Subject: Remote-controlled snow plow for paths and yards

Hello,

We clear snow for housing estates. The paths are too narrow for our tractors, and shovelling them is wearing out our people. We need a battery-driven snow plow robot that one person steers by radio while walking behind it. We would take 50 a year at a middle price: sound, but not a luxury.

It must clear at least 650 mm in one pass and push 400 N of packed snow, also up a 10% slope. It should carry 10 kg of snow on the raised blade and clear 75 mm thresholds with it. Speed is a walking pace, 3.5 to 5 km/h, for one hour's work on a charge. It has to turn round in a yard 4.5 m wide and keep all its wheels on the ground with one of them up on a 90 mm kerb.

Our gates are 850 mm wide. In the van it has 1.6 m of length and 600 mm of height under a shelf, and the ramp takes 150 kg.

Slab edges and frozen lumps will be hit at full speed. It must carry on afterwards without a new part. It works in slush and road salt, so the electrics need IP65. If the radio signal is lost it must stop by itself, and it needs a stop button on the machine. Two people must be able to push a dead one home. The covers must come off without tools.

Please use the 5.00-8 tyre that we stock (460 mm across, 128 mm wide) on 3.50-8 rims with four M10 holes on a 130 mm circle and an 84 mm bore. The system is 24 V, for our 29 V, 10 A chargers.

A small sheet-metal and welding shop will build it. There is no money for moulds or casting tools, and two fitters do the assembly.

Regards

## Design

**What the snow asks of the machine**

I budget 120 kg. Adding up the groups gives nearer 136 kg, so I size the drives for that. Rolling drag in snow is taken as a tenth of the weight.

- Push on a 10% slope: 400 + 133 + 133 = 666 N, or 666 × 0.23 / 4 = 38 N m per wheel.
- Stall: the drives' limit of 48 N m per wheel gives 4 × 48 / 0.23 = 835 N, which may all land on one blade corner.
- Impact: 136 kg at 1.2 m/s carries about 98 J.

**Turning without scrubbing, on four wheels**

| Question | Chosen | Rejected, and why |
|---|---|---|
| Steering | Frame jointed midway, ±25° | Skid steering: at 0.7 grip on cleared paving it needs 0.7 × 1,334 N × 0.35 m = 327 N m; the wheels give 835 × 0.308 = 257 N m |
| | | Steered front wheels: a tyre turned 25° comes within about 15 mm of the plane of the tub's side, before any linkage, and needs jointed driveshafts |
| Uneven ground | Free roll joint, ±11° | Rigid frame: a wheel lifts at the kerb and its share of the push is lost |
| Blade lift | Two parallel links, 125 mm long | Single arm on the same pivots: an 87 mm lift tilts the blade 44°; holding that to 10° takes a 500 mm arm and breaks the length limit |
| Impact | Blade tips against springs | Shear bolts: each hit costs a part |
| Gearing | Helical-hypoid, 60:1 | Worm: starting at about 40% efficiency, 0.8 × 60 × 0.4 = 19 N m, half the need |

The wheelbase is 700 mm. The turning radius is 350 / tan 12.5° = 1.58 m at the axle centres and 2.0 m at the blade's outer corner.

The blade is 750 mm wide, 3 mm beyond the tyres each side, so on a straight run the wheels follow on cleared ground.

**Leaving the middle of the waist open**

One long kingpin would block the cables. Two short ones, 106 mm apart between lug centres, leave the middle free for a 25 mm conduit, which continues through the 28 mm bore of the roll spindle.

The worst steady kingpin load comes from a stall on one corner at full lock:
- The steering rod carries 835 × 0.336 / 0.135 = 2.1 kN, two thirds of it on the upper pin.
- Rear thrust at ground level adds 417 × 0.265 / 0.106 = 1.0 kN.
- Half the net push adds 0.2 kN.

I take 2.7 kN for the sum, or 21 MPa on a 16 × 8 mm bush.

**Force at each axis**

| Axis | Needs | Has |
|---|---|---|
| Wheel | 38 N m; 40 at the 150 kg that a larger battery may bring | 0.8 N m × 60 × 0.85 = 40.8 N m from rest, taken as 40; 48 at the limit |
| Steering | 400 N at the blade's end: 150 N m | 1,500 N × 135 mm = 203 N m at the worst lock |
| Steering, holding | 835 × 0.336 = 281 N m | 4,500 N × 135 mm = 607 N m |
| Blade lift | 23 kg × 9.81 × 0.125 = 28 N m | 38 N m rated |

Each wheel runs on two 6205 bearings in its own housing, so the reducer sees torque only. The outboard bearing carries 334 × 120.5 / 57 = 706 N at rest, far below its static rating of about 7.8 kN.

**Holding the blade down, and letting it go**

The blade floats from 40 mm below the wheels' plane to 10 mm above it, on a block that slides in the lift lever's slot. Higher up, the sloping links let the push raise the blade. The lift actuator therefore hangs from a sprung rocker that presses the blade down again. I estimate that this works up to an 870 N push, above the stall force; it is to be tested.

The steel edge ends 49 mm above the ground. The rubber strip below it folds back over slab edges. Against an obstacle higher than that but below its lower pins, which are 113 mm up, the blade tips forward about them, up to 60°; anything taller finds it rigid. Two torsion springs hold it upright with 52 N m. A 400 N push right at the ground makes 400 × 0.113 = 45 N m, so ordinary work does not trip it. At full tip they reach 109 N m, having taken up (52 + 109) / 2 × 1.05 = 84 J.

**Pieces for a laser, a press brake and a lathe**

| Family | Material | Process | What that asks |
|---|---|---|---|
| Tubs, decks, waist plates | S235, 2 to 15 mm | Laser, some bends, weld | Tabs and notches locate the parts; pin holes finished after welding where they must line up |
| Hangers, links, bumper, blade | S355, 3 and 5 mm | Laser, bend or roll | 7.5 mm inside bends in 5 mm plate |
| Covers, tray, strap, lids | 5052, 2 and 3 mm | Laser, bend | Open seams, no welding |
| Axle and roll housings, hubs | 6061-T6 | Turn | Bearing seats bored in one chucking |
| Wheel shafts | C45 | Turn, mill, harden, grind | Hard collar under the seal |
| Pivot and kingpin sleeves | Stainless 420, tempered | Turn | Dry bushes run on them |
| Trip and rocker springs | Spring steel | Wind | Zinc flake coat against salt |
| Control and switch boxes | PA12 | Print from powder | No mould; all holes included |
| Wear strip | Natural rubber, 15 mm | Cut | Slots, so that it can be let down 18 mm |

Motors with brakes, reducers, actuators, battery, controllers, switchgear, light bar, tyres and rims are bought.

**Power and stopping**

The 25.6 V, 50 Ah pack feeds an isolator, a 70 A fuse and a contactor; the four motors draw 4 × 13 = 52 A. One dual controller sits on each deck. Six leads cross the waist in the conduit, gripped by a gland at each end.

The stop button cuts the control supply, so the contactor drops and the spring brakes close. A lost signal ramps the drives down first and then drops the contactor too.

**Building it and getting back in**

The fitters build the roll joint and axle units on the bench, join the two tubs at the kingpins, then add drives, hangers, blade, electrics and wheels. Each cover slides into two grooved mounts and is held by two hand knobs. The trip springs must be tied before the blade comes off. A forgotten tie could injure the fitter, so each needs a permanent one that slackens as the blade tips. Once freed, a spring's legs swing toward each other in front of the coil, so the tie must run round its back; how it grips a leg that has to leave the stiffener's hole is to be worked out.

**Check against the brief**

| Target | Verdict |
|---|---|
| 650 mm path | Met: 750 mm |
| 400 N, also on 10% | Drives only just reach it: 666 N needed, 695 N at rating, but with the larger battery up to 400 + 147 + 147 = 694 N, so a loaded start uphill is to be tested. Grip missed on packed snow: at 120 kg the tyres need a friction of 0.34 on the level and 0.44 uphill, but packed snow left under them gives only about 0.2 to 0.3. Snow chains and the room for them are to be worked out, then tested |
| 10 kg on the raised blade | Met: 28 of 38 N m |
| 75 mm threshold | Met: the links' stop is at 87 mm and the actuator's switch opens just short of it; the fixed pivot plates are 96 mm up |
| 3.5 to 5 km/h | Met: 50 rpm gives 4.3 km/h |
| One hour | Missed at full load: 1,280 Wh / 1,200 W = 1.07 h, but with the motors' full 52 A and the control circuit's rated 8 A the 50 Ah pack lasts only 50 / 60 = 0.83 h, and less in the cold. It needs a larger pack under a higher rear cover, to be sized for frost within the ramp's spare 14 kg, less the snow chains, and the shelf's spare 65 mm |
| 4.5 m yard | Met: 4.0 m circle |
| 90 mm kerb | Met: 616 × sin 11° = 118 mm straight ahead. At full lock 10° of roll would give the inner front wheel only about 89 mm, so the yoke web's shoulders allow 11°, for 89 × sin 11° / sin 10° = 98 mm. The rear deck's front corners are cut back, as the steering rod would touch them there |
| 850 mm gate, 1.6 m, 600 mm | Met as drawn: 750, 1,411 and 535 mm; all three to be checked again with the buffers, the snow chains and the larger battery |
| 150 kg | Not yet sure: 136 kg by estimate, over my own budget, and up to 150 kg with the larger battery and the snow chains; to be weighed |
| Hits without new parts | Not met: needs the buffers below, then tests |
| IP65 | To be tested; it applies to the boxes and sealed units, as the vented covers only shed snow |
| Stops on lost signal; stop button | Provided; to be tested |
| Pushed by two people | Missed: the brakes latch open by hand under the covers, but the steering stays locked, so its actuator must unpin by hand. The waist then needs fixed stops just past 25°, or it can fold until covers or hands are caught. Where these stops bear, and where the loose rod is kept clear of the tyres, is to be worked out; effort to be tested |
| Covers without tools | Met; the boxes inside need a key |
| Stocked tyre and rim, 29 V charger | Met: 5.00-8 on 3.50-8 rims, four M10 on 130 mm, 84 mm bore; the pack's eight cells take up to 8 × 3.65 = 29.2 V, through a 10 A socket |
| Small shop, no moulds, two fitters | No piece needs a mould or casting tool. Which turning, grinding, spring winding and printing the shop must order out is to be settled with it; the fitters' hours and lifts are not worked out yet |
| Middle price | Not costed: bought parts, outside work and shop hours are to be priced for 50 a year |

The trip is the weakest area. It gives no relief from a hit above the lower pins, and little from one just below them. A square hit at full speed carries more than the springs' 84 J, and the rest goes into the steel stop. The blade also returns steel on steel, with an estimated blow of up to 12 kN a side. That may bring local spots of the blade, pivot plates and hangers just over yield, so they need inspection after the first trip trials. Above 20° of link lift the trip ends early. This stays open: the lower link's arms, which end it, must be reshaped to clear the full 60°, or the buyer asked whether the blade will be driven at speed raised that far. Rubber buffers must soften both trip stops and, at the pivot plates, the hits too high to trip it. Their travel, which may add length, is to be worked out for 108 J, as the larger battery may bring the machine to 150 kg, plus the work of the drives, which push with up to 835 N until it stands.

These changes are not yet in the model that follows. Its release waits for the spring ties, buffers, larger battery, snow chains, an answer on the lower link's arms, and steering release with its stops.

design.py (build123d, millimetres) builds the pieces and their assembly, and ends with product, the parts list, where each made piece names the folder of its shop programs. Its other words: bodies: what moves as one, the first standing still; joins: how the copies of a body hold; joints: a tree, each at 0 in the pose drawn; stops: copies that meet at the end of a range; loops: pins that close a linkage; couples: gears, screws, belts and cables; rolls: how it runs on the floor; springs: their two ends; cables: drawn only; order: each copy with the way it comes from, and how far; show: about six seconds of the product at work; along: threaded on before the wire is fixed; carries: the load of its use; yearly: how many are made in a year; spec: the ratings, loads, sizes and flows of such a product; drives: what moves each axis; tools: tool points with their payload; unit: two parts of one bought reducer or screw. Part 1 of 4:

FILE: design.py
"""Radio-controlled snow plough robot: four driven wheels on a frame that steers and rolls at its waist. Forward is -y."""
import math

from build123d import *


# Stock thicknesses; each is bent to an inside radius of its own thickness, but S355 plate to a wider one
SKIN, SHEET, PLATE, HEAVY, WIDE_BEND = 2, 3, 5, 8, 7.5
CLEAR = {3: 3.4, 4: 4.5, 5: 5.5, 6: 6.6, 8: 9, 10: 11}  # clearance holes, by thread
PITCH = {2: 0.4, 3: 0.5, 4: 0.7, 5: 0.8, 6: 1, 8: 1.25, 10: 1.5}
LEAD_IN, SEAT_FIT = 0.5, 0.01  # chamfers; a k5 bearing seat's size over nominal

# Running gear
HALF_BASE, WHEEL_X = 350, 308
TYRE_D, TYRE_W, CARCASS_R, LUGS = 460, 128, 205, 10
AXLE_Z = TYRE_D / 2
LUG_PATH = [(66, 0, 15), (51, 2, 18), (32, 8, 22), (13, 19, 28), (-8, 35, 25)]  # across the tyre, degrees round it, width of the crest
LUG_ROOT, LUG_FLANK, TYRE_SHOULDER = 150, 20, (188, 48)
LUG_POCKET = [(182, -11), (219, -4), (219, 4), (182, 11)]  # hollow in each lug's end
SIDEWALL_RIBS, SIDEWALL_RIB_R = (0.1, 0.22), 1.6  # two rings guard the rim: how far along the sidewall, and how proud
TUBE_R, TUBE_HALF = 147, (43, 48)  # inner tube
BEAD_R, RIM_T, RIM_HALF_W, RIM_LIP_R = 101.5, 2, 45, 114  # 8-inch bead seat
RIM_BORE, WHEEL_PCD, RIM_PCD = 84, 130, 168
VALVE_R, VALVE_ANGLE = 86, 22.5
CORNERS = [(-1, -1), (1, -1), (-1, 1), (1, 1)]  # (side, end): front right, front left, rear right, rear left
WHEEL_TURN = {-1: 68, 1: 21}
TYRE_TURN = [73, 82, 84, 93]

# Tubs, alike front and rear; lengths count from the steering axis
TUB_X, TUB_NEAR, TUB_FAR, TUB_LOW, TUB_TOP = 140, 190, 495, 150, 322
TUB_IN = TUB_X - PLATE
CHINE_Y, CHINE_Z, WELD_LAND = 280, 200, 4  # the belly rises toward the waist
BAY = (256, 415)  # opening in each deck for the drives
DRAINS, DRAIN_D = [(x, y) for x in (-110, 110) for y in (-310, -460)], 10
CONDUIT_D, HARNESS_HOLE = 25, 40  # the conduit through the waist, and the holes of the grommets that guide it
TAB_L, TAB_H, TAB_PLAY, SIDE_TABS, BULKHEAD_TAB = 30, 2.5, 0.4, (225, 455), 80  # tabs that locate a tub's walls in its deck for welding

# Axle unit; stations count from the middle of the robot
SHAFT_D, COLLAR_D, SHAFT_START, HUB_THREAD = 25, 30, 84, 17
WHEEL_BEARING = (25, 52, 15)  # 6205-2RS
WHEEL_SEAL = (30, 52, 7)
SHAFT_CLIP, BORE_CLIP = (23.9, 1.2, 1.3), (55, 2, 2.15)  # groove diameter, ring and groove width to DIN 471 and DIN 472
SPIGOT_D, SPIGOT_L, AXLE_FLANGE_D, FLANGE_T, AXLE_BODY_D, AXLE_THROAT, AXLE_PCD = 62, 8, 104, 12, 68, 45, 85
SPIGOT_PLAY = 0.04
INBOARD_X, SPACER_L, AXLE_END = 180, 42, 270
OUTBOARD_X = INBOARD_X + WHEEL_BEARING[2] + SPACER_L
COLLAR_X = OUTBOARD_X + WHEEL_BEARING[2]
WHEEL_SPACERS = [(25.2, 31), (46, 51.9)]  # inner and outer: bore, outside
KEY_W, KEY_H, KEY_SUNK, KEY_PROUD = 8, 7, 4, 3.3  # DIN 6885
DRIVE_KEY, HUB_KEY = (108, 40), (291, 32)  # middle, length
HUB_X, HUB_BOSS_D, HUB_D, HUB_FLANGE_T, HUB_END = 272, 50, 152, 14, 311
HUB_FACE, HUB_PILOT = WHEEL_X - RIM_T, RIM_BORE - 0.2
HUB_SEAT, SHAFT_END = SHAFT_D - 0.02, HUB_END - 0.5  # the cap draws the hub against the shaft's collar

# Hypoid reducer of size 50, which turns from either end, and its motor
REDUCER_W, REDUCER_R, INPUT_OFFSET, RATIO = 85, 60, 50, 60
REDUCER_X = TUB_IN - REDUCER_W / 2
MOTOR_Z, MOTOR_FLANGE, MOTOR_FLANGE_T, MOTOR_HOLES, MOTOR_PILOT = 80, 84, 8, 69.6, 73  # NEMA 34 face
MOTOR_D, MOTOR_L, BRAKE_D, BRAKE_L, ENCODER_L, MOTOR_LEAD_Z = 80, 100, 56, 29, 14, 72
MOTOR_LEAD_R, ENCODER_LEAD_R = 58, 32  # where their own leads leave their glands
RELEASE_Z, RELEASE_BOSS, RELEASE_SPINDLE, RELEASE_L = 16, 3, (6, 10), 42  # each brake's hand release

# Roll joint
ROLL_Z, ROLL_RANGE = 265, 11
ROLL_BEARING, ROLL_SEAL = (40, 62, 12), (45, 62, 8)  # 6908-2RS
SPINDLE_CLIP, ROLL_CLIP = (37.5, 1.75, 1.85), (65, 2, 2.15)
ROLL_FLANGE_D, ROLL_BODY_D, ROLL_PCD, ROLL_L = 110, 74, 92, 86
ROLL_FACE = TUB_NEAR - FLANGE_T
ROLL_SPACERS = [(40.2, 45), (56, 61.9)]
ROLL_REAR = TUB_NEAR + ROLL_BEARING[2] + SPACER_L  # where the second bearing starts
WEB_Y, WEB_T, WEB_X, WEB_HALF_H = 151, 15, 120, 54
SPINDLE_BORE, SPINDLE_RELIEF, SPINDLE_END = 28, 39.8, 264

# Steering
STEER_RANGE = 25
KINGPIN_D, KINGPIN_THREAD = 16, 10  # sleeve and screw
LUG_ROOT_W, LUG_TONGUE, LUG_NOSE_R, FORK_HALF = 130, 80, 22, 49  # each lug's tongue lies in a notch for welding
TIE_Y, TIE_W, TIE_TAB = 40, 62, 24  # a tie holds each pair of lugs apart near the kingpins
BUSH_WALL, BUSH_FLANGE, END_PLAY, THRUST_WASHER = 1, 1, 0.4, (17, 30, 3)
SLEEVE_FLANGE, SLEEVE_RIM, SLEEVE_LEAD_IN, JOURNAL_PLAY, SCREW_PLAY = 2, 4, 0.3, 0.06, 0.2
KINGPIN_L = BUSH_FLANGE + HEAVY + THRUST_WASHER[2] + 2 * END_PLAY
YOKE_HALF = [FORK_HALF - BUSH_FLANGE - play for play in (END_PLAY, END_PLAY + THRUST_WASHER[2] / 2)]  # the upper kingpin locates; the lower, without a washer, floats 1.9 each way
STEER_Z, STEER_EYE, STEER_FOOT = 283, (-175, 135), (-190, -290)
STEER_ACTUATOR = dict(closed=337, nose=57, pin=10, eye=25, tab=HEAVY, rod=25, tube=38, motor=54, can=105, gear=45, fork=21, upright=False)
OUTLET_H = 11  # of the gland on each actuator's own lead

# Decks
DECK_Z, DECK_THREAD = TUB_TOP + PLATE, 5
FRONT_DECK = [(145, -120), (160, -140), (206, -148), (206, -186), (160, -196), (160, -425), (230, -450), (230, -555), (213, -572), (150, -572), (135, -548)]
REAR_DECK = [(125, 28), (140, 88), (140, 175), (172, 195), (172, 575)]  # its front corners clear the steering rod at full lock and roll
HANGER_BOLTS = [(212, -533), (212, -467), (174, -533)]
AERIAL_AT, BATTERY_WINDOW = (-88, -535), (160, 110)  # openings in the decks
LIFT_WELL = (90, -518, 92, 50)  # opening for the lift actuator: middle, size
MOUNT_X, FRONT_MOUNT_Y, REAR_MOUNT_Y, COVER_SLIDE = 188, -167, 212, 12  # grooved mounts that each cover's hems slide into
MOUNT_FOOT_D, MOUNT_D, MOUNT_NECK, MOUNT_FOOT, MOUNT_GROOVE, MOUNT_CONE, MOUNT_H = 36, 18, 10, 3, 2.5, 1.5, 8.5
CLIP_X, CLIP_Y, CLIP_Z, CLIP_SCREW, CLIP_LEGS = 141, (-290, -390), 4.8, 11.5, 1.8  # P-clips along both sides of the front drives

# Blade linkage
PIVOT_Y, UPPER_Z, LINK_GAP, LINK_L = -572, 188, 75, 125
PIVOT_Z = (UPPER_Z, UPPER_Z - LINK_GAP)
PIVOT_D, PIVOT_THREAD = 15, 8  # sleeve and screw
PIVOT_BUSH, LINK_PLAY = (8, 23), 1.2  # depth and flange, to ISO 3547; the play at each side outlasts bending and welding
PIVOT_L, LINK_X = BUSH_FLANGE + PIVOT_BUSH[0] + 2 * LINK_PLAY, TUB_X - BUSH_FLANGE - LINK_PLAY
LINK_EYE, LINK_RISE, UPPER_BRIDGE, LOWER_BRIDGE, LINK_WINDOW, LINK_HOLES = 28, 28, (41, 105), (41, 72), (184, 34), (108, 93)
LIFT_RANGE, LINK_STOP = (-19, 44), (98, 114)  # at the top, the upper link lands on a stop on each arm of the lower
LEVER_X, LEVER_L, LEVER_ANGLE = 108, 52, 12
TORQUE_D, TORQUE_WALL, TORQUE_Y, TORQUE_VENT = 20, 3, -30, 3  # a tube between the upper link's pivots and its bridge carries the lever's torque to both arms
TORQUE_L = 2 * (LINK_X - PLATE) - TAB_PLAY
FLOAT, FLOAT_LEAN, FLOAT_BLOCK = 21, 19, (16, 20)  # with the rod drawn in, the blade floats freely from 40 below to 10 above the wheels' plane
LIFT_EYE = (PIVOT_Y + LEVER_L * math.cos(math.radians(LEVER_ANGLE)), UPPER_Z + LEVER_L * math.sin(math.radians(LEVER_ANGLE)))
LIFT_FOOT = (-519, 410)
LIFT_ACTUATOR = dict(closed=195, nose=45, pin=8, eye=20, tab=PLATE, rod=20, tube=33, motor=38, can=58, gear=30, fork=41, upright=True)
HANGER_X, HANGER_FRONT, HANGER_REAR, HANGER_WIDE = TUB_X + PLATE, -562, -452, 228
HANGER_LEG = [(-479, 226), (-540, 98), (-554, 98), (-554, 228)]
HANGER_WINDOW = [(-503, 246), (-536, 246), (-536, 204), (-520, 204)]  # takes a tow strap
GUSSET = [(224, 307), (224, 266), (196, 236)]
GUSSET_HOLES = [(182, 283), (182, 256)]
PLATE_BOLTS = [(-540, 182), (-540, 128)]  # M8 of class 10.9
STAY_BOLTS, STAY_EAR = [(-422, 292), (-476, 240)], [(-407, 307), (-407, 284), (-465, 226)]  # two M10 hold each hanger, and each arm of the bumper, to a tub's side
WELD_NUT = (17, 8, 12.5)  # M10 to DIN 929: flats, height, pilot
BUMPER_Y, BUMPER_SLOT = 625, (120, 36)  # the slot is a handle and takes a tow strap

# Hold-down. The lift actuator hangs from a rocker, which a spring holds up against the top of its gate
# Above its free float the blade works against that spring: it comes down again from any height under a push of 870 N, and the actuator takes 1230 N at most
ROCKER_AT, ROCKER_R, ROCKER_RANGE, ROCKER_GAP, ROCKER_NOSE, ROCKER_RAKE = (-392, 403), 11, 17, 6, 7, 17
ROCKER_SPRING, SPRING_Y, SPRING_Z = dict(wire=7.5, outer=50, active_coils=3.5, free_length=77, fitted_length=73), -452, DECK_Z + 6  # 120 N/mm
CAP_D, CAP_T, CAP_SPIGOT, CAP_RECESS = 46, 2, (34, 8), (16, 3.5)
GATE_Y, GATE_Z, GATE_RAIL, LIFT_LUG_HEEL = -490, 430, 6, 8
LIFT_LUG_X = [LEVER_X + s * (ROCKER_GAP + PLATE) / 2 for s in (-1, 1)]

# Blade; lengths count from its pins
BLADE_Y = PIVOT_Y - LINK_L
BLADE_W, BLADE_R, BLADE_CENTRE, BLADE_CURL = 750, 156, (-186, 150), 44
BLADE_CREST, BLADE_LIP, BLADE_LIP_ANGLE = 12, 24, 115
BLADE_RAKE, BLADE_FLAT = 20, 50  # the steel ends 49 above the ground; under it, the rubber folds back over slab edges
STRIP_T, STRIP_TOP, STRIP_WEAR, BAR_W, STRIP_BOLT_S, STRIP_BOLT_PITCH, STRIP_BOLTS = 15, 2, 18, 36, 32, 112, 7
STIFFENER_L, STIFFENER_W, STIFFENER_TIP, STIFFENER_S, STIFFENER_LAP = 740, 28, 16, 3, 8
SKID_BOLTS, SKID_Z, SKID_SET = [(-18, 58), (10, 58)], 3, 6  # it is set 6 up or down
SKID_X, SKID_TAB = 185, (8, 16)  # the skids stand so wide that a tripping blade swings them past the link pivots; where a lug's tab lies in the stiffener

# Trip. The links carry two cheeks and their bar; the blade tips forward about its lower pins, and two springs set it upright against the stop sleeves
# They hold 52 N m upright (810 N on the steel edge) and 109 N m fully tipped, and take up 84 J. Above 20 degrees of lift, the lower link's arms end the trip early
TRIP_RANGE, TRIP_PRELOAD = 60, 55
TRIP_WIRE, TRIP_COIL_R, TRIP_TURNS, TRIP_PITCH, TRIP_START, TRIP_LEGS, TRIP_LEG_HOLE = 8, 20, 12, 8.4, 9, (42, 58), 9  # the legs: in the stiffener, behind the bar
CHEEK_X, TRIP_BAR_D, TRIP_BAR_UP, TRIP_BAR_THREAD, STOP_HEAD = 126, 16, 48, 15, 7
MANDREL_D, MANDREL_X, MANDREL_THREAD = 28, TUB_X - PIVOT_L - SLEEVE_FLANGE, 21
MANDREL_SHOULDER = CHEEK_X - HEAVY - BUSH_FLANGE - 0.3

# Front cover; its origin is the middle of the crease across its top
FRONT_COVER_AT = (0, -262, 507)
SIDE_TILT, BONNET_SLOPE, NOSE_LEAN, SEAM, HEM_W = 8, 15.5, 10, 2.5, 22
FRONT_HALF_W, EAR_Y, EAR_X, NOTCH = 195, 168, 172, (144, 149)
FRONT_SKIRT = DECK_Z + MOUNT_FOOT - FRONT_COVER_AT[2]
FRONT_EDGE = [(EAR_Y, -7), (170, -34), (138, -94), (146, -169)]
RELIEF_X, RELIEF_Y, RELIEF_Z = 183, (12, -14), -10
SHOULDER_Y, NOSE_Y, NOSE_HALF_W, CHIN_HALF_W, CHIN_Z, CHEEK_Z, NOSE_RELIEF = -168, -308, 129, 140, -176, -166, 11
SIDE_WINDOW = [(102, -92), (60, -92), (44, -109), (86, -109)]
SEAM_HOLES, SEAM_HOLE_D = [(-145, -73), (-174, -68)], 6
NOSE_KNOB_X, NOSE_KNOB_Z = 106, -108
NOSE_SCREWS, NOSE_REST = [(-20, -520), (20, -520)], 25
LAMP_L, LAMP_DEEP, LAMP_HIGH, LAMP_CAP, LAMP_Y, LAMP_RISE, LAMP_FOOT_X, LAMP_DIP = 308, 46, 24, 6, -152, 22, 175, 5
LAMP_SCREWS, LAMP_SCREW_Z, LAMP_CAP_SCREWS, LAMP_SCREW_L = 6, 10, (32, 16), 3
LAMP_LEAD_AT, GROMMET_HOLE = (-177, -109), 14

# Rear cover; its origin is the middle of the rear edge of its top
REAR_COVER_AT = (0, 578, 521)
REAR_HALF_W, REAR_FALL, REAR_CORNER_Y, REAR_NOSE, REAR_SKIRT = 191, 1.7, -557, (108, -648), -213
REAR_BACK_EDGE = [(0, -8), (11, -28), (-3, -86), (4, -205)]
REAR_FRONT_EDGE = [(-430, -206), (-546, -112), (REAR_CORNER_Y, -24)]
VENT, VENT_STEP, VENTS, VENT_R = [(-468, -105), (-514, -105), (-493, -123), (-447, -123)], (39, -32.5), 3, 2
REAR_KNOB = (174, -68)
KNOB_D, KNOB_H, KNOB_STUD = 40, 15, 14
CLINCH_HOLE = 8.7  # for an M6 self-clinching nut

BATTERY, BATTERY_Y, PAD_T, TRAY_H, BATTERY_POSTS = (270, 215, 150), 142.5, 4, 22, (25, 108)
BATTERY_Z, BATTERY_LID, BATTERY_SEAM = DECK_Z + SHEET + PAD_T, 30, 1
TRAY_SCREWS = [(x, y) for x in (-100, 100) for y in (-78, 78)]
STRAP_Y, STRAP_W, STRAP_IN, STRAP_SCREW_X = 218, 30, 140, 160
CUSHION_X, CUSHION_T, CUSHION_SET = 115, 3, 2  # foam under the strap: place, free and squeezed thickness
CONTROLLER, CONTROLLER_Y, CONTROLLER_HOLES = (130, 68, 40), 456, (142, 44)
CONTACTOR_AT, FUSE_AT, POST_AT, SWITCHGEAR_HOLES = (-95, 525), (0, 525), (95, 525), 64
CONTACTOR_STUDS, FUSE_STUDS, POST_STUDS, ISOLATOR_STUDS = (20, 60), (30, 32), (34, 30), (24, 42)  # spread, height
COIL_SOCKET, BRANCH_SOCKET, SOCKET_Z, LINK_SOCKET_Y = (0, -13, 58), (0, 20, 14), 17, 6
PANEL_Y, PANEL_HALF_W, PANEL_FOOT, PANEL_TAB, PANEL_WINDOW = 572, 187, 56, (148, 80), (264, 74, 440)  # the window's width, height and middle
PANEL_SCREWS = [(x, y) for x in (-160, 160) for y in (527, 553)]
PANEL_Z, PANEL_HOLE = 450, 22.3
STOP_X, METER_X, CHARGE_X, ISOLATOR_X = -105, -35, 35, 105
BOX, BOX_Y, BOX_WALL, BOX_FLOOR, BOX_EARS = (200, 124, 56), -188, 4, 3, (220, 104)
LID_SCREWS = [(x, y) for x in (-92, 92) for y in (-54, 54)]
GASKET_T, GASKET_SET, LID_STOP_D, LID_SKIRT, GLAND_Z = 3, 2, 8, 12, 19  # the foam is squeezed by a third
SWITCH_BOX, SWITCH_BOX_Y, SWITCH_LID_SCREWS = (286, 76, 153), 530, [(x, y) for x in (-135, 0, 135) for y in (-30, 30)]
SWITCH_FRONT, SWITCH_BACK, SWITCH_FLOOR = SWITCH_BOX_Y - SWITCH_BOX[1] / 2, SWITCH_BOX_Y + SWITCH_BOX[1] / 2, DECK_Z + BOX_FLOOR
POWER_GLANDS = [(117, 450), (95, 415), (-42, 385), (42, 385), (124, 383)]  # (x, z): the battery's plus and minus; the rear controller's plus, minus and serial link
LOOM_Z, LOOM_RISER = 420, 348  # where the conduit leaves the switch box, and passes the rear deck
GLAND_SIZES = {12: (15, 22, 8, 6.6), 16: (19, 25, 8, 10), 32: (36, 35, 15, CONDUIT_D)}  # by thread: flats, height, length of thread, bore
GLANDS = [((-1, -39), (-1, 0)), ((39, -1), (0, -1))]  # of the control box, for the nose and the tail aerial: place on the wall, way out
SOCKETS = {"coil": ((-39, -1), (0, -1)), "lift": ((1, 0), (1, 0)), "rear link": ((13, -1), (0, -1)), "front link": ((-1, -13), (-1, 0)),
           "supply": ((-13, -1), (0, -1)), "steering": ((-1, 13), (-1, 0)), "light": ((-1, 36), (-1, 0))}
SOCKET_KINDS = {"Signal": ("coil", "lift"), "Link": ("rear link", "front link"), "Power": ("supply", "steering"), "Light": ("light",)}  # neighbours are keyed differently
SOCKET_FLANGE, SOCKET_TAGS, PLUG_L, PLUG_REACH = 4, 19, 55, 8.5  # M12 connectors to IEC 61076-2-101 and -111
HEADER_IN = 39  # from the wall to the upright header that a socket's short lead plugs into
BOARD, BOARD_Y, BOARD_Z, BOARD_HOLES = (136, 90, 1.6), 7, 11, (126, 80)
RECEIVER, RECEIVER_Y, RECEIVER_PLUG, CRADLE = (46, 26, 12), 31, (46, 23), (2, 6, 0.3)  # it stands in a cradle against the left wall: wall, height, play

UP = (Align.CENTER, Align.CENTER, Align.MIN)
DOWN = (Align.CENTER, Align.CENTER, Align.MAX)
SIDES = (-1, 1)


def sin(degrees):
    return math.sin(math.radians(degrees))


def cos(degrees):
    return math.cos(math.radians(degrees))


def at(origin, z_dir=(0, 0, 1), x_dir=None):
    return Plane(origin, x_dir=x_dir, z_dir=z_dir).location


def both_sides(half):
    """An outline that is symmetric about x = 0, from its right half."""
    return [*half, *[(-p[0], *p[1:]) for p in reversed(half)]]


def bolt_circle(pcd, start=45, count=4):
    return [(pcd / 2 * cos(start + 360 / count * k), pcd / 2 * sin(start + 360 / count * k)) for k in range(count)]


def grid(across, along):
    return [(i * across / 2, j * along / 2) for i in SIDES for j in SIDES]


def outline(points, radius=0):
    """A face within straight edges, with its corners rounded."""
    face = Face(Wire.make_polygon([Vector(p) for p in points]))
    face = face if face.normal_at().Z > 0 else -face
    return face.fillet_2d(radius, face.vertices()) if radius else face


def bent(points, t, inside=None):
    """The section of a bent sheet: one face follows the points, and the metal lies to their left."""
    points = [Vector(p) for p in points]
    ways = [(b - a).normalized() for a, b in zip(points, points[1:])]
    left = [Vector(-w.Y, w.X) for w in ways]
    mitres = [left[0], *[(a + b) / (1 + a.dot(b)) for a, b in zip(left, left[1:])], left[-1]]
    others = [p + m * t for p, m in zip(points, mitres)]
    face = outline(points + others[::-1])
    for k in range(1, len(points) - 1):
        outer, inner = (points[k], others[k]) if ways[k - 1].cross(ways[k]).Z > 0 else (others[k], points[k])
        for tip, radius in ((inner, inside or t), (outer, (inside or t) + t)):
            face = face.fillet_2d(radius, [face.vertices().sort_by_distance(tip)[0]])
    return face


def turned(points):
    """Revolves a section of (radius, z) about z."""
    revolve(Plane.XZ * outline(points), Axis.Z)


def hexagon(across_flats, z, height, mode=Mode.ADD):
    extrude(Plane.XY.offset(z) * outline(bolt_circle(across_flats / cos(30), 0, 6)), height, mode=mode)


def x_is(x):
    return Plane((x, 0, 0), z_dir=(1, 0, 0))


def y_is(y):
    return Plane((0, y, 0), z_dir=(0, 1, 0))


def z_is(z):
    return Plane((0, 0, z), z_dir=(0, 0, 1))


def corner(*planes):
    """Where three planes meet."""
    a, b, c = (p.z_dir for p in planes)
    i, j, k = (p.z_dir.dot(p.origin) for p in planes)
    return (b.cross(c) * i + c.cross(a) * j + a.cross(b) * k) / a.dot(b.cross(c))


def on(plane, points):
    """Points (y, z) on a side of a cover."""
    return [corner(plane, y_is(y), z_is(z)) for y, z in points]


def facet(plane, corners, mode=Mode.ADD, radius=0):
    """A flat of a cover: its corners lie on the outer face, and the sheet lies under it."""
    face = Face(Wire.make_polygon(corners))
    extrude(face.fillet_2d(radius, face.vertices()) if radius else face, SKIN, dir=-plane.z_dir, mode=mode)


def fold(first, second, start, end):
    """Turns the sharp edge between two facets into a bend."""
    a, b = first.z_dir, second.z_dir
    along, out = (end - start).normalized(), (a + b) / (1 + a.dot(b))
    centre = start - out * 2 * SKIN
    wedge = [centre - along + way * 3 * SKIN for way in (Vector(), a, out, b)]
    extrude(Face(Wire.make_polygon(wedge)), (end - start).length + 2, dir=along, mode=Mode.SUBTRACT)
    section = [centre + a * SKIN, centre + a * 2 * SKIN, centre + a * 2 * SKIN + end - start, centre + a * SKIN + end - start]
    revolve(Face(Wire.make_polygon(section)), Axis(centre, a.cross(b)), a.get_angle(b))


def hem(side, z, start, end, mount_y, way):
    """The inward flange at the foot of a cover's side. Its forked ear slides this way along y into the groove of a mount."""
    under, inner, slot = Plane((0, 0, z), z_dir=(0, 0, -1)), start.X - HEM_W, MOUNT_NECK / 2 + 0.3

    def ear(points):
        return [Vector(MOUNT_X + x, mount_y + way * y, z) for x, y in points]
    facet(under, [start, end, Vector(inner, end.Y, z), Vector(inner, start.Y, z)])
    facet(under, ear([(inner - MOUNT_X, 3), (-12, 3), (-12, -12), (inner - MOUNT_X, -22)]))
    facet(under, ear(both_sides([(slot, 0), (slot + 1.5, 3)])), Mode.SUBTRACT)
    with Locations(*ear([(0, 0)])):
        Hole(slot, SKIN)
    fold(side, under, start, end)


def on_blade(down, ahead):
    """A point (y, z) so far down the blade's flat foot, and so far ahead of its face."""
    r = BLADE_R - ahead
    return (BLADE_CENTRE[0] + r * cos(BLADE_RAKE) - down * sin(BLADE_RAKE), BLADE_CENTRE[1] - r * sin(BLADE_RAKE) - down * cos(BLADE_RAKE))


def raked(back, up):
    """A point (y, z) so far behind the blade's lower pin, and so far up along its flat foot."""
    return Vector(back, up).rotate(Axis.Z, -BLADE_RAKE)


def on_curve(angle, r):
    return Vector(BLADE_CENTRE[0] + r * cos(angle), BLADE_CENTRE[1] + r * sin(angle))


def on_box(place, way):
    """A seat on a wall of the control box."""
    (x, y), (u, v) = place, way
    return at((x * BOX[0] / 2 if u else x, y * BOX[1] / 2 if v else y, GLAND_Z), (u, v, 0), (0, 0, 1))


# The covers' outer faces, on the left side
FRONT_TOP = z_is(0)
FRONT_SIDE = Plane((FRONT_HALF_W, 0, 0), z_dir=(cos(SIDE_TILT), 0, sin(SIDE_TILT)))
BONNET = Plane((0, 0, 0), x_dir=(1, 0, 0), z_dir=(0, -sin(BONNET_SLOPE), cos(BONNET_SLOPE)))
NOSE = Plane(corner(BONNET, x_is(0), y_is(NOSE_Y)), x_dir=(1, 0, 0), z_dir=(0, -cos(NOSE_LEAN), -sin(NOSE_LEAN)))
BROW, CHIN = corner(NOSE, BONNET, x_is(NOSE_HALF_W)), corner(NOSE, x_is(CHIN_HALF_W), z_is(CHIN_Z))
CHEEK = Plane(BROW, z_dir=(CHIN - BROW).cross(corner(FRONT_SIDE, BONNET, y_is(SHOULDER_Y)) - BROW))
MITRE = Plane(corner(FRONT_SIDE, CHEEK, BONNET), z_dir=FRONT_SIDE.z_dir - CHEEK.z_dir)  # the open seam between side and cheek
REAR_TOP = Plane((0, 0, 0), x_dir=(1, 0, 0), z_dir=(0, -sin(REAR_FALL), cos(REAR_FALL)))
REAR_SIDE = Plane((REAR_HALF_W, 0, 0), z_dir=FRONT_SIDE.z_dir)

# Seats on the covers, the blade and the boxes
NOSE_KNOBS = [at(corner(NOSE, x_is(s * NOSE_KNOB_X), z_is(NOSE_KNOB_Z)), NOSE.z_dir, (1, 0, 0)) for s in SIDES]
REAR_KNOBS = [at(corner(REAR_TOP, x_is(s * REAR_KNOB[0]), y_is(REAR_KNOB[1])), REAR_TOP.z_dir, (1, 0, 0)) for s in SIDES]
LAMP_FEET = [at(corner(BONNET, x_is(s * LAMP_FOOT_X), y_is(LAMP_Y)), BONNET.z_dir, (s, 0, 0)) for s in SIDES]
LAMP_LEAD = at(corner(BONNET, x_is(LAMP_LEAD_AT[0]), y_is(LAMP_LEAD_AT[1])), BONNET.z_dir, (1, 0, 0))
STRIP_L = on_blade(0, 0)[1] / cos(BLADE_RAKE)  # the wear strip reaches the floor
STRIP_HOLES = [STRIP_BOLT_PITCH * (k - (STRIP_BOLTS - 1) / 2) for k in range(STRIP_BOLTS)]
BLADE_FOOT = Plane((0, *on_blade(STRIP_BOLT_S, 0)), x_dir=(1, 0, 0), z_dir=(0, -cos(BLADE_RAKE), sin(BLADE_RAKE)))
STIFFENER_FOOT = (Vector(on_blade(STIFFENER_S, -SHEET)) - (0, PIVOT_Z[1])).rotate(Axis.Z, BLADE_RAKE)  # ahead of and below the lower pin
TRIP_BAR = raked(-TRIP_COIL_R - (TRIP_WIRE + TRIP_BAR_D) / 2, TRIP_BAR_UP)
LAMP_SCREW_SEATS = [at(((LAMP_L - LAMP_CAP) * (k / (LAMP_SCREWS - 1) - 0.5), -LAMP_DEEP / 2 - 2, s * LAMP_SCREW_Z), (0, -1, 0)) for s in SIDES for k in range(LAMP_SCREWS)]
LAMP_CAP_SEATS = [at((s * LAMP_L / 2, y, z), (s, 0, 0)) for s in SIDES for y, z in grid(*LAMP_CAP_SCREWS)]
GLAND_SEATS, SOCKET_SEATS = [on_box(*port) for port in GLANDS], {name: on_box(*port) for name, port in SOCKETS.items()}
STOP, METER, CHARGE, ISOLATOR = (at((x, SWITCH_BACK, PANEL_Z), (0, 1, 0), (1, 0, 0)) for x in (STOP_X, METER_X, CHARGE_X, ISOLATOR_X))
TAIL_AERIAL = at((0, SWITCH_BACK, LOOM_Z), (0, 1, 0), (0, 0, 1))
*POWER_SEATS, LOOM_SEAT = [at((x, SWITCH_FRONT, z), (0, -1, 0), (0, 0, 1)) for x, z in [*POWER_GLANDS, (0, LOOM_Z)]]
SWITCHES = Pos(0, SWITCH_BOX_Y, DECK_Z)


# Covers

def make_front_cover():
    side_in, bonnet_in, cheek_in = (p.offset(-SEAM) for p in (FRONT_SIDE, BONNET, CHEEK))
    side_end, cheek_end, down = MITRE.offset(SEAM / 2), MITRE.offset(-SEAM / 2), (CHIN - BROW).normalized()
    high, low = Plane(BROW + down * NOSE_RELIEF, z_dir=down), Plane(CHIN - down * 1.7 * NOSE_RELIEF, z_dir=down)
    brow_x, brow_y, hem_y = x_is(NOSE_HALF_W - 6), y_is(NOSE_Y + NOSE_RELIEF), SHOULDER_Y + 70
    ear, relief = corner(FRONT_TOP, FRONT_SIDE, y_is(EAR_Y)), corner(FRONT_TOP, FRONT_SIDE, y_is(RELIEF_Y[0]))
    heel, toe = on(FRONT_SIDE, [(FRONT_EDGE[-1][0], FRONT_SKIRT), (hem_y, FRONT_SKIRT)])
    with BuildPart() as cover:
        facet(FRONT_TOP, [(0, 0), (RELIEF_X, 0), (RELIEF_X, RELIEF_Y[0]), relief, ear, (EAR_X, EAR_Y), NOTCH, (0, NOTCH[1])])
        facet(BONNET, [corner(BONNET, *p) for p in [
            (x_is(0), y_is(0)), (x_is(RELIEF_X), y_is(0)), (x_is(RELIEF_X), y_is(RELIEF_Y[1])), (side_in, y_is(RELIEF_Y[1])),
            (side_in, cheek_in), (cheek_in, brow_y), (brow_x, brow_y), (brow_x, NOSE), (x_is(0), NOSE)]])
        facet(NOSE, [corner(NOSE, *p) for p in [
            (x_is(0), BONNET), (brow_x, BONNET), (brow_x, high), (CHEEK, high), (CHEEK, low), (CHEEK.offset(-2 * SEAM), low),
            (CHEEK.offset(-2 * SEAM), z_is(CHIN_Z)), (x_is(0), z_is(CHIN_Z))]])
        facet(CHEEK, [corner(CHEEK, *p) for p in [
            (NOSE, high), (NOSE.offset(-NOSE_RELIEF), high), (NOSE.offset(-NOSE_RELIEF), bonnet_in), (bonnet_in, cheek_end),
            (cheek_end, z_is(FRONT_SKIRT)), (z_is(FRONT_SKIRT), y_is(SHOULDER_Y - 14)), (z_is(CHEEK_Z), y_is(SHOULDER_Y - 21)),
            (z_is(CHEEK_Z), NOSE.offset(-NOSE_RELIEF)), (NOSE.offset(-NOSE_RELIEF), low), (NOSE, low)]])
        facet(FRONT_SIDE, [
            ear, relief, *on(FRONT_SIDE, [(y, RELIEF_Z) for y in RELIEF_Y]), corner(FRONT_SIDE, bonnet_in, y_is(RELIEF_Y[1])),
            corner(FRONT_SIDE, bonnet_in, side_end), corner(FRONT_SIDE, side_end, z_is(FRONT_EDGE[-1][1])),
            *on(FRONT_SIDE, [(hem_y, FRONT_EDGE[-1][1])]), toe, heel, *on(FRONT_SIDE, FRONT_EDGE[::-1])])
        fold(FRONT_TOP, BONNET, Vector(), Vector(RELIEF_X, 0))
        fold(BONNET, NOSE, NOSE.origin, corner(BONNET, NOSE, brow_x))
        fold(NOSE, CHEEK, high.origin, low.origin)
        fold(FRONT_TOP, FRONT_SIDE, ear, relief)
        hem(FRONT_SIDE, FRONT_SKIRT, heel, toe, FRONT_MOUNT_Y - FRONT_COVER_AT[1], 1)
        facet(FRONT_SIDE, on(FRONT_SIDE, SIDE_WINDOW), Mode.SUBTRACT, VENT_R / 2)
        with Locations(*[at(on(plane, [hole])[0], plane.z_dir) for plane, hole in zip((FRONT_SIDE, CHEEK), SEAM_HOLES)]):
            Hole(SEAM_HOLE_D / 2, 2 * SKIN)
        mirror(about=Plane.YZ)
        with Locations(*NOSE_KNOBS, *LAMP_FEET):
            Hole(CLEAR[6] / 2, 2 * SKIN)
        with BuildSketch(Plane(LAMP_LEAD)):
            RectangleRounded(GROMMET_HOLE, GROMMET_HOLE, 1)
        extrude(amount=-SKIN, mode=Mode.SUBTRACT)
    return cover.part


def make_rear_cover():
    back, front = (corner(REAR_TOP, REAR_SIDE, y_is(y)) for y in (0, REAR_CORNER_Y))
    heel, toe = on(REAR_SIDE, [(REAR_BACK_EDGE[-1][0], REAR_SKIRT), (REAR_FRONT_EDGE[0][0], REAR_SKIRT)])
    with BuildPart() as cover:
        facet(REAR_TOP, [Vector(), back, front, *[corner(REAR_TOP, x_is(x), y_is(REAR_NOSE[1])) for x in (REAR_NOSE[0], 0)]])
        facet(REAR_SIDE, [back, *on(REAR_SIDE, REAR_BACK_EDGE), heel, toe, *on(REAR_SIDE, REAR_FRONT_EDGE), front])
        fold(REAR_TOP, REAR_SIDE, back, front)
        hem(REAR_SIDE, REAR_SKIRT, heel, toe, REAR_MOUNT_Y - REAR_COVER_AT[1], -1)
        for k in range(VENTS):
            facet(REAR_SIDE, on(REAR_SIDE, [(y + k * VENT_STEP[0], z + k * VENT_STEP[1]) for y, z in VENT]), Mode.SUBTRACT, VENT_R)
        mirror(about=Plane.YZ)
        with Locations(*REAR_KNOBS):
            Hole(CLEAR[6] / 2, 2 * SKIN)
    return cover.part


def make_lamp_bracket():
    """Its origin is the screw in its foot."""
    back, width = LAMP_L / 2 - LAMP_FOOT_X, 20
    with BuildPart() as bracket:
        extrude(Plane.XZ * bent([(back, LAMP_RISE), (back, 0), (0, 0)], SHEET), width / 2, both=True)
        with Locations(Location(), at((back, 0, LAMP_RISE), (1, 0, 0))):
            Cylinder(width / 2, SHEET, align=UP)
            Hole(CLEAR[6] / 2, SHEET)
    return bracket.part


NOSE_SHIFT, PANEL_SHIFT = Vector(0, 0, FRONT_COVER_AT[2] - DECK_Z), Vector(REAR_COVER_AT) - Vector(0, PANEL_Y, DECK_Z)  # each cover's origin, from its bracket's


def make_nose_bracket():
    """Carries the front cover's knobs, and its bonnet slides home on the top flange. Its origin lies on the deck, under the cover's origin."""
    face, roof = (Plane(plane.offset(-SKIN).origin + NOSE_SHIFT, x_dir=plane.x_dir, z_dir=plane.z_dir) for plane in (NOSE, BONNET))
    brow = corner(face, roof, x_is(0))
    tip = brow + roof.y_dir * NOSE_REST
    knob, root = corner(NOSE, x_is(0), z_is(NOSE_KNOB_Z)) - NOSE.z_dir * SKIN + NOSE_SHIFT, corner(face, x_is(0), z_is(0))
    screws = [(x, y - FRONT_COVER_AT[1]) for x, y in NOSE_SCREWS]
    with BuildPart() as bracket:
        extrude(Plane.YZ * bent([(tip.Y, tip.Z), (brow.Y, brow.Z), (root.Y, 0), (screws[0][1] + 12, 0)], SHEET), 36, both=True)
        with BuildSketch(Plane(knob, x_dir=face.x_dir, z_dir=face.z_dir)):
            add(outline(both_sides([(NOSE_KNOB_X + 13, 13), (NOSE_KNOB_X + 13, -13), (30, -36)]), 5))
            with GridLocations(2 * NOSE_KNOB_X, 0, 2, 1):
                Circle(CLINCH_HOLE / 2, mode=Mode.SUBTRACT)
        extrude(amount=-SHEET)
        with Locations(*screws):
            Hole(CLEAR[DECK_THREAD] / 2, SHEET)
    return bracket.part


def make_rear_panel():
    """Carries the rear cover's knobs, and frames the controls in the switch box's back. Its origin is the foot of its outer face."""
    under = Plane(REAR_TOP.offset(-SKIN).origin + PANEL_SHIFT, z_dir=REAR_TOP.z_dir)
    top, tip = (corner(under, x_is(0), y_is(y)).Z for y in (0, -PANEL_TAB[1]))
    leg = PANEL_TAB[0]
    with BuildPart() as panel:
        extrude(Plane.YZ.offset(leg) * bent([(-PANEL_FOOT, 0), (0, 0), (0, top), (-PANEL_TAB[1], tip)], SHEET), PANEL_HALF_W - leg)
        mirror(about=Plane.YZ)
        with BuildSketch(Plane.XZ):
            add(outline(both_sides([(leg - 4, 1), (leg - 4, 9), (leg, 9), (leg, top - 9), (leg - 4, top - 9), (leg - 4, top - 1)])))
            with Locations((0, PANEL_WINDOW[2] - DECK_Z)):
                RectangleRounded(*PANEL_WINDOW[:2], 10, mode=Mode.SUBTRACT)
        extrude(amount=SHEET)
        with Locations(*[Pos(PANEL_SHIFT) * seat for seat in REAR_KNOBS]):
            Hole(CLINCH_HOLE / 2, 3 * SHEET)
        with Locations(*[(x, y - PANEL_Y) for x, y in PANEL_SCREWS]):
            Hole(CLEAR[DECK_THREAD] / 2, SHEET)
    return panel.part


def make_cover_mount():
    """A cover is set down on its wide foot, and then slides at that height under the coned head."""
    bore, neck, roof = CLEAR[DECK_THREAD] / 2, MOUNT_NECK / 2, MOUNT_FOOT + MOUNT_GROOVE
    with BuildPart() as mount:
        turned([(bore, 0), (MOUNT_FOOT_D / 2, 0), (MOUNT_FOOT_D / 2, MOUNT_FOOT), (neck, MOUNT_FOOT), (neck, roof), (MOUNT_D / 2, roof + MOUNT_CONE), (MOUNT_D / 2, MOUNT_H), (bore, MOUNT_H)])
    return mount.part


# Tubs

def make_tub_side():
    """Its origin is the axle, and x points away from the waist."""
    shape = [(TUB_NEAR, CHINE_Z), (CHINE_Y, TUB_LOW), (TUB_FAR, TUB_LOW), (TUB_FAR, TUB_TOP), (TUB_NEAR, TUB_TOP)]
    with BuildPart() as side:
        with BuildSketch():
            add(outline([(y - HALF_BASE, z - AXLE_Z) for y, z in shape], 2))
            with Locations(*[(y - HALF_BASE, TUB_TOP - AXLE_Z) for y in SIDE_TABS]):
                Rectangle(TAB_L, 2 * TAB_H)
            Circle(SPIGOT_D / 2 + 0.5, mode=Mode.SUBTRACT)
            with Locations(*bolt_circle(AXLE_PCD)):
                Circle(CLEAR[8] / 2, mode=Mode.SUBTRACT)
            with Locations(*[(-y - HALF_BASE, z - AXLE_Z) for y, z in STAY_BOLTS]):
                Circle(WELD_NUT[2] / 2, mode=Mode.SUBTRACT)
        extrude(amount=PLATE)
    return side.part


def make_belly_pan():
    """Its origin lies on its underside, below the axle."""
    end, rise = HALF_BASE - TUB_FAR + WELD_LAND, CHINE_Z - TUB_LOW - WELD_LAND - 1
    with BuildPart() as pan:
        path = [(end, TUB_TOP - TUB_LOW - WELD_LAND), (end, 0), (HALF_BASE - CHINE_Y - 1, 0), (HALF_BASE - TUB_NEAR - HEAVY - 2, rise)]
        extrude(Plane.YZ * bent(path, SKIN), TUB_IN, both=True)
        with Locations(*[(x, y + HALF_BASE) for x, y in DRAINS]):
            Hole(DRAIN_D / 2, SKIN)
    return pan.part


def notch(floor):
    """Takes the tongue of a kingpin lug, whose inner face lies this far above or below the roll axis."""
    near, far = floor - math.copysign(TAB_PLAY / 2, floor), 2 * floor
    return outline(both_sides([((LUG_TONGUE + TAB_PLAY) / 2, near), ((LUG_TONGUE + TAB_PLAY) / 2, far)]))


def bulkhead(bore, screws=(), lugs=()):
    """Its origin is the roll axis."""
    with BuildPart() as wall:
        with BuildSketch():
            add(outline(both_sides([(TUB_IN, TUB_TOP - ROLL_Z), (TUB_IN, CHINE_Z + 3 - ROLL_Z)]), 1))
            with Locations(*[(s * BULKHEAD_TAB, TUB_TOP - ROLL_Z) for s in SIDES]):
                Rectangle(TAB_L, 2 * TAB_H)
            Circle(bore / 2, mode=Mode.SUBTRACT)
            for place in screws:
                with Locations(place):
                    Circle(CLEAR[8] / 2, mode=Mode.SUBTRACT)
            for floor in lugs:
                add(notch(floor), mode=Mode.SUBTRACT)
        extrude(amount=HEAVY)
    return wall.part


def make_front_bulkhead():
    return bulkhead(32.3, lugs=(FORK_HALF, -FORK_HALF))  # for the conduit's M32 gland


def make_rear_bulkhead():
    return bulkhead(ROLL_BODY_D + 0.6, screws=bolt_circle(ROLL_PCD))


CLIP_SCREWS = [(s * (CLIP_X + CLIP_SCREW), y) for s in SIDES for y in CLIP_Y]
FRONT_DECK_TAPS = {DECK_THREAD: [(x, y - CONTROLLER_Y) for x, y in grid(*CONTROLLER_HOLES)] + [(x, y + BOX_Y) for x, y in grid(*BOX_EARS)]
                   + NOSE_SCREWS + CLIP_SCREWS + [(s * MOUNT_X, FRONT_MOUNT_Y) for s in SIDES], 12: [AERIAL_AT]}
SWITCHGEAR_SCREWS = [(x + s * SWITCHGEAR_HOLES / 2, y) for x, y in (CONTACTOR_AT, POST_AT, FUSE_AT) for s in SIDES]
REAR_DECK_TAPS = {DECK_THREAD: [(x, y + CONTROLLER_Y) for x, y in grid(*CONTROLLER_HOLES)] + SWITCHGEAR_SCREWS
                  + [(x, y + BATTERY_Y) for x, y in TRAY_SCREWS] + [(s * STRAP_SCREW_X, STRAP_Y) for s in SIDES] + PANEL_SCREWS}


def deck(half, end, taps):
    """A deck's flat; its origin is the steering axis."""
    with BuildSketch() as flat:
        add(outline(both_sides(half), 6))
        with Locations((0, end * sum(BAY) / 2)):
            RectangleRounded(2 * TUB_IN, BAY[1] - BAY[0], 3, mode=Mode.SUBTRACT)
        with Locations(*[(s * (TUB_X - PLATE / 2), end * y) for s in SIDES for y in SIDE_TABS]):
            Rectangle(PLATE + TAB_PLAY, TAB_L + TAB_PLAY, mode=Mode.SUBTRACT)
        with Locations(*[(s * BULKHEAD_TAB, end * (TUB_NEAR + HEAVY / 2)) for s in SIDES]):
            Rectangle(TAB_L + TAB_PLAY, HEAVY + TAB_PLAY, mode=Mode.SUBTRACT)
        for thread, places in taps.items():
            with Locations(*places):
                Circle(thread / 2, mode=Mode.SUBTRACT)
    return flat.sketch


def make_front_deck():
    with BuildPart() as plate:
        with BuildSketch():
            add(deck(FRONT_DECK, -1, FRONT_DECK_TAPS))
            with Locations(*both_sides(HANGER_BOLTS)):
                Circle(CLEAR[10] / 2, mode=Mode.SUBTRACT)
            with Locations(LIFT_WELL[:2]):
                RectangleRounded(*LIFT_WELL[2:], 18, mode=Mode.SUBTRACT)
            with Locations(*[(x, -BAY[1]) for x in LIFT_LUG_X]):
                Rectangle(PLATE + TAB_PLAY, 2 * LIFT_LUG_HEEL, mode=Mode.SUBTRACT)
        extrude(amount=PLATE)
    return plate.part


def make_rear_deck():
    with BuildPart() as plate:
        with BuildSketch():
            add(deck(REAR_DECK, 1, REAR_DECK_TAPS))
            with Locations((0, BATTERY_Y - 22)):
                RectangleRounded(*BATTERY_WINDOW, 15, mode=Mode.SUBTRACT)
        extrude(amount=PLATE)
    return plate.part


def make_cover_rest():
    reach = MOUNT_X - TUB_X
    with BuildPart() as rest:
        extrude(outline([(0, -18), (reach + 16, -14), (reach + 16, 14), (0, 18)], 2), PLATE)
        with Locations((reach, 0, PLATE)):
            Hole(DECK_THREAD / 2, PLATE)
    return rest.part

def make_bumper():
    """Stands further back than the controls and the tyres. Its origin is on the floor, under the steering axis."""
    ear, half = [(-y, z) for y, z in STAY_EAR], TUB_X + PLATE
    high, low = ear[0][1], ear[-1][1]
    with BuildPart() as bumper:
        extrude(Plane.XY.offset(low) * bent(both_sides([(half, TUB_FAR), (half, BUMPER_Y)]), PLATE, WIDE_BEND), high - low)
        with BuildSketch(Plane.YZ.offset(TUB_X), Plane.YZ.offset(-half)):
            add(outline([*ear, (TUB_FAR, low), (TUB_FAR, high)]))
            with Locations(*[(-y, z) for y, z in STAY_BOLTS]):
                Circle(CLEAR[10] / 2, mode=Mode.SUBTRACT)
        extrude(amount=PLATE)
        with BuildSketch(Plane.XZ.offset(-BUMPER_Y)):
            with Locations((0, (high + low) / 2)):
                SlotOverall(*BUMPER_SLOT)
        extrude(amount=PLATE, mode=Mode.SUBTRACT)
    return bumper.part


# Waist

def kingpin_lug(length, wall, bore):
    """Its origin is the steering axis."""
    with BuildPart() as lug:
        with BuildSketch():
            add(outline(both_sides([(LUG_NOSE_R, 0), (LUG_ROOT_W / 2, length - 12), (LUG_ROOT_W / 2, length), (LUG_TONGUE / 2, length), (LUG_TONGUE / 2, length + wall)])))
            Circle(LUG_NOSE_R)
            add(outline(both_sides([(12, 0.4 * length), (30, length - 30)]), 9), mode=Mode.SUBTRACT)
            with Locations((0, TIE_Y + HEAVY / 2)):
                Rectangle(TIE_TAB + TAB_PLAY, HEAVY + TAB_PLAY, mode=Mode.SUBTRACT)
            Circle(bore / 2, mode=Mode.SUBTRACT)
        extrude(amount=HEAVY)
    return lug.part


def make_fork_lug():
    return kingpin_lug(TUB_NEAR, HEAVY, KINGPIN_D + 2 * BUSH_WALL)


def make_yoke_lug():
    return kingpin_lug(WEB_Y, WEB_T, KINGPIN_THREAD + SCREW_PLAY)


def tie(above, below):
    """Its shoulders set the gap between two lugs, and its grommet guides the conduit. The origin is the roll axis."""
    with BuildPart() as plate:
        with BuildSketch():
            with Locations((0, (above - below) / 2)):
                Rectangle(TIE_W, above + below)
                Rectangle(TIE_TAB, above + below + HEAVY)
            Circle(HARNESS_HOLE / 2, mode=Mode.SUBTRACT)
        extrude(amount=HEAVY)
    return plate.part


def make_fork_tie():
    return tie(FORK_HALF, FORK_HALF)


def make_yoke_tie():
    return tie(*[half - HEAVY for half in YOKE_HALF])


def sleeve(d, thread, length, flange=SLEEVE_FLANGE):
    """A screw clamps it to one link; the other link's bush turns on it, and its flange keeps that link on. The origin is its clamped end."""
    r, bore, rim = (d - JOURNAL_PLAY) / 2, (thread + SCREW_PLAY) / 2, d / 2 + SLEEVE_RIM
    with BuildPart() as journal:
        turned([(bore, 0), (r - SLEEVE_LEAD_IN, 0), (r, SLEEVE_LEAD_IN), (r, length), (rim, length), (rim, length + flange), (bore, length + flange)])
    return journal.part


def make_kingpin_sleeve():
    return sleeve(KINGPIN_D, KINGPIN_THREAD, KINGPIN_L)


def make_pivot_sleeve():
    return sleeve(PIVOT_D, PIVOT_THREAD, PIVOT_L)


def make_stop_sleeve():
    """Carries the upper link on a cheek, and the blade's rib rests against its head."""
    return sleeve(PIVOT_D, PIVOT_THREAD, TUB_X - CHEEK_X, STOP_HEAD)


def make_yoke_web():
    """Its sloping shoulders meet the rear deck at the ends of the roll."""
    reach = (TUB_TOP - ROLL_Z) / cos(ROLL_RANGE)
    slope = sin(ROLL_RANGE) / cos(ROLL_RANGE)
    crest = WEB_HALF_H - 5
    with BuildPart() as web:
        with BuildSketch():
            add(outline(both_sides([((reach - crest) / slope, crest), (WEB_X, reach - WEB_X * slope), (WEB_X, 0), (LUG_ROOT_W / 2 + 6, -WEB_HALF_H)]), 4))
            Circle(ROLL_BEARING[0] / 2 + 0.15, mode=Mode.SUBTRACT)
            add([notch(YOKE_HALF[0] - HEAVY), notch(HEAVY - YOKE_HALF[1])], mode=Mode.SUBTRACT)
        extrude(amount=WEB_T)
    return web.part


def make_steering_arm():
    """Its origin is the actuator's pin."""
    back, r = WEB_Y - STEER_EYE[1], 13
    with BuildPart() as arm:
        with BuildSketch():
            add(outline([(0, r), (45, back), (-STEER_EYE[0] - 30, back), (-STEER_EYE[0] - 30, back - 25), (75, -26), (22, -r), (0, -r)]))
            Circle(r)
            Circle(STEER_ACTUATOR["pin"] / 2 + 0.1, mode=Mode.SUBTRACT)
        extrude(amount=HEAVY / 2, both=True)
    return arm.part


def make_steering_lug():
    """Its origin is the actuator's pin. Its root ends 10 short of the axle housing's flange, which leaves room for the weld."""
    root, r = -STEER_FOOT[0] - TUB_X, 12
    with BuildPart() as lug:
        with BuildSketch():
            add(outline([(0, r), (root - 12, 4), (root - 5, 65), (root, 65), (root, -22), (root - 10, -32), (root - 22, -32), (0, -r)]))
            Circle(r)
            Circle(STEER_ACTUATOR["pin"] / 2 + 0.1, mode=Mode.SUBTRACT)
        extrude(amount=HEAVY / 2, both=True)
    return lug.part


def spindle_section():
    """(radius, z) from the front face of the yoke's web."""
    r, waist, collar, bore, c = (ROLL_BEARING[0] + SEAT_FIT) / 2, SPINDLE_RELIEF / 2, ROLL_SEAL[0] / 2, SPINDLE_BORE / 2, LEAD_IN
    seat, rear, end = TUB_NEAR - WEB_Y, ROLL_REAR - WEB_Y, SPINDLE_END - WEB_Y
    front, clip = seat + ROLL_BEARING[2], rear + ROLL_BEARING[2]
    relief = [(r, front), (waist, front + 1), (waist, rear - 1), (r, rear)]
    groove = [(r, clip), (SPINDLE_CLIP[0] / 2, clip), (SPINDLE_CLIP[0] / 2, clip + SPINDLE_CLIP[2]), (r, clip + SPINDLE_CLIP[2])]
    return [(bore + 1, 0), (r - c, 0), (r, c), (r, WEB_T), (collar, WEB_T), (collar, seat - c), (collar - c, seat), (r, seat), *relief, *groove,
            (r, end - 1), (r - 1, end), (bore + 1, end), (bore, end - 1), (bore, 1)]


def make_roll_spindle():
    with BuildPart() as spindle:
        turned(spindle_section())
    return spindle.part


def make_roll_housing():
    """Bored through, so that each bearing is pressed on the spindle by its inner ring. Its origin is the face that bears on the bulkhead; z points into the tub."""
    r, seat, c = ROLL_BODY_D / 2, ROLL_BEARING[1] / 2, LEAD_IN
    clip, end = ROLL_REAR + ROLL_BEARING[2] - TUB_NEAR, ROLL_L - FLANGE_T
    with BuildPart() as housing:
        turned([(seat + c, -FLANGE_T), (ROLL_FLANGE_D / 2 - c, -FLANGE_T), (ROLL_FLANGE_D / 2, c - FLANGE_T), (ROLL_FLANGE_D / 2, 0), (r, 0), (r, end - 1), (r - 1, end),
                (seat + c, end), (seat, end - c), (seat, c - FLANGE_T)])
        with Locations((0, 0, -ROLL_CLIP[2]), (0, 0, clip)):
            Cylinder(ROLL_CLIP[0] / 2, ROLL_CLIP[2], align=UP, mode=Mode.SUBTRACT)
        with Locations(*bolt_circle(ROLL_PCD)):
            Hole(8 / 2, FLANGE_T)  # M8
    return housing.part


def make_spacer(bore, outside):
    """Lies between two bearings."""
    with BuildPart() as spacer:
        Cylinder(outside / 2, SPACER_L, align=UP)
        Hole(bore / 2, SPACER_L)
    return spacer.part


# Axles

def make_axle_housing():
    """Its origin is the face that bears on the tub; z points to the wheel."""
    r, seat, throat, c = AXLE_BODY_D / 2, WHEEL_BEARING[1] / 2, AXLE_THROAT / 2, LEAD_IN
    spigot, floor, end = (SPIGOT_D - SPIGOT_PLAY) / 2, INBOARD_X - TUB_X, AXLE_END - TUB_X
    with BuildPart() as housing:
        turned([(throat, -SPIGOT_L), (spigot - c, -SPIGOT_L), (spigot, c - SPIGOT_L), (spigot, 0), (AXLE_FLANGE_D / 2, 0), (AXLE_FLANGE_D / 2, FLANGE_T - c),
                (AXLE_FLANGE_D / 2 - c, FLANGE_T), (r, FLANGE_T), (r, end - 1), (r - 1, end), (seat + c, end), (seat, end - c), (seat, floor), (throat, floor)])
        with Locations((0, 0, COLLAR_X - TUB_X)):
            Cylinder(BORE_CLIP[0] / 2, BORE_CLIP[2], align=UP, mode=Mode.SUBTRACT)
        with Locations(*bolt_circle(AXLE_PCD)):
            Hole(CLEAR[8] / 2, FLANGE_T)
    return housing.part


def make_wheel_shaft():
    """Its origin is the shoulder for the outboard bearing."""
    r, seat, collar, c = SHAFT_D / 2, (SHAFT_D + SEAT_FIT) / 2, COLLAR_D / 2, LEAD_IN
    start, groove, hub, end = (x - COLLAR_X for x in (SHAFT_START, INBOARD_X, HUB_X, SHAFT_END))
    with BuildPart() as shaft:
        turned([(0, start), (r - 1, start), (r, start + 1), (r, groove), (seat, groove), (seat, 0), (collar, 0), (collar, hub - c), (collar - c, hub),
                (HUB_SEAT / 2, hub), (HUB_SEAT / 2, end - c), (HUB_SEAT / 2 - c, end), (0, end)])
        with BuildSketch(Plane.XY.offset(groove)):
            Circle(collar)
            Circle(SHAFT_CLIP[0] / 2, mode=Mode.SUBTRACT)
        extrude(amount=-SHAFT_CLIP[2], mode=Mode.SUBTRACT)
        for middle, length in (DRIVE_KEY, HUB_KEY):
            with BuildSketch(Plane((r - KEY_SUNK, 0, middle - COLLAR_X), x_dir=(0, 0, 1), z_dir=(1, 0, 0))):
                SlotOverall(length, KEY_W)
            extrude(amount=KEY_H, mode=Mode.SUBTRACT)
        with Locations((0, 0, end)):
            Hole(8 / 2, HUB_THREAD)  # M8
    return shaft.part


def make_hub():
    """Its origin is the face that the rim bears on."""
    bore, boss, pilot, c = SHAFT_D / 2, HUB_BOSS_D / 2, HUB_PILOT / 2, LEAD_IN
    back, front = HUB_X - HUB_FACE, HUB_END - HUB_FACE
    with BuildPart() as hub:
        turned([(bore + c, back), (boss - c, back), (boss, back + c), (boss, -HUB_FLANGE_T), (HUB_D / 2, -HUB_FLANGE_T), (HUB_D / 2, -c), (HUB_D / 2 - c, 0),
                (pilot, 0), (pilot, front - c), (pilot - c, front), (bore, front), (bore, back + c)])
        with Locations((0, 0, back)):
            Box(bore + KEY_PROUD, KEY_W, front - back, align=(Align.MIN, Align.CENTER, Align.MIN), mode=Mode.SUBTRACT)
        with Locations(*bolt_circle(WHEEL_PCD, 0)):
            Hole(10 / 2, HUB_FLANGE_T)  # M10
    return hub.part


def make_hub_cap():
    with BuildPart() as cap:
        Cylinder(RIM_BORE / 2 - 1, SHEET, align=UP)
        Hole(CLEAR[8] / 2, SHEET)
    return cap.part
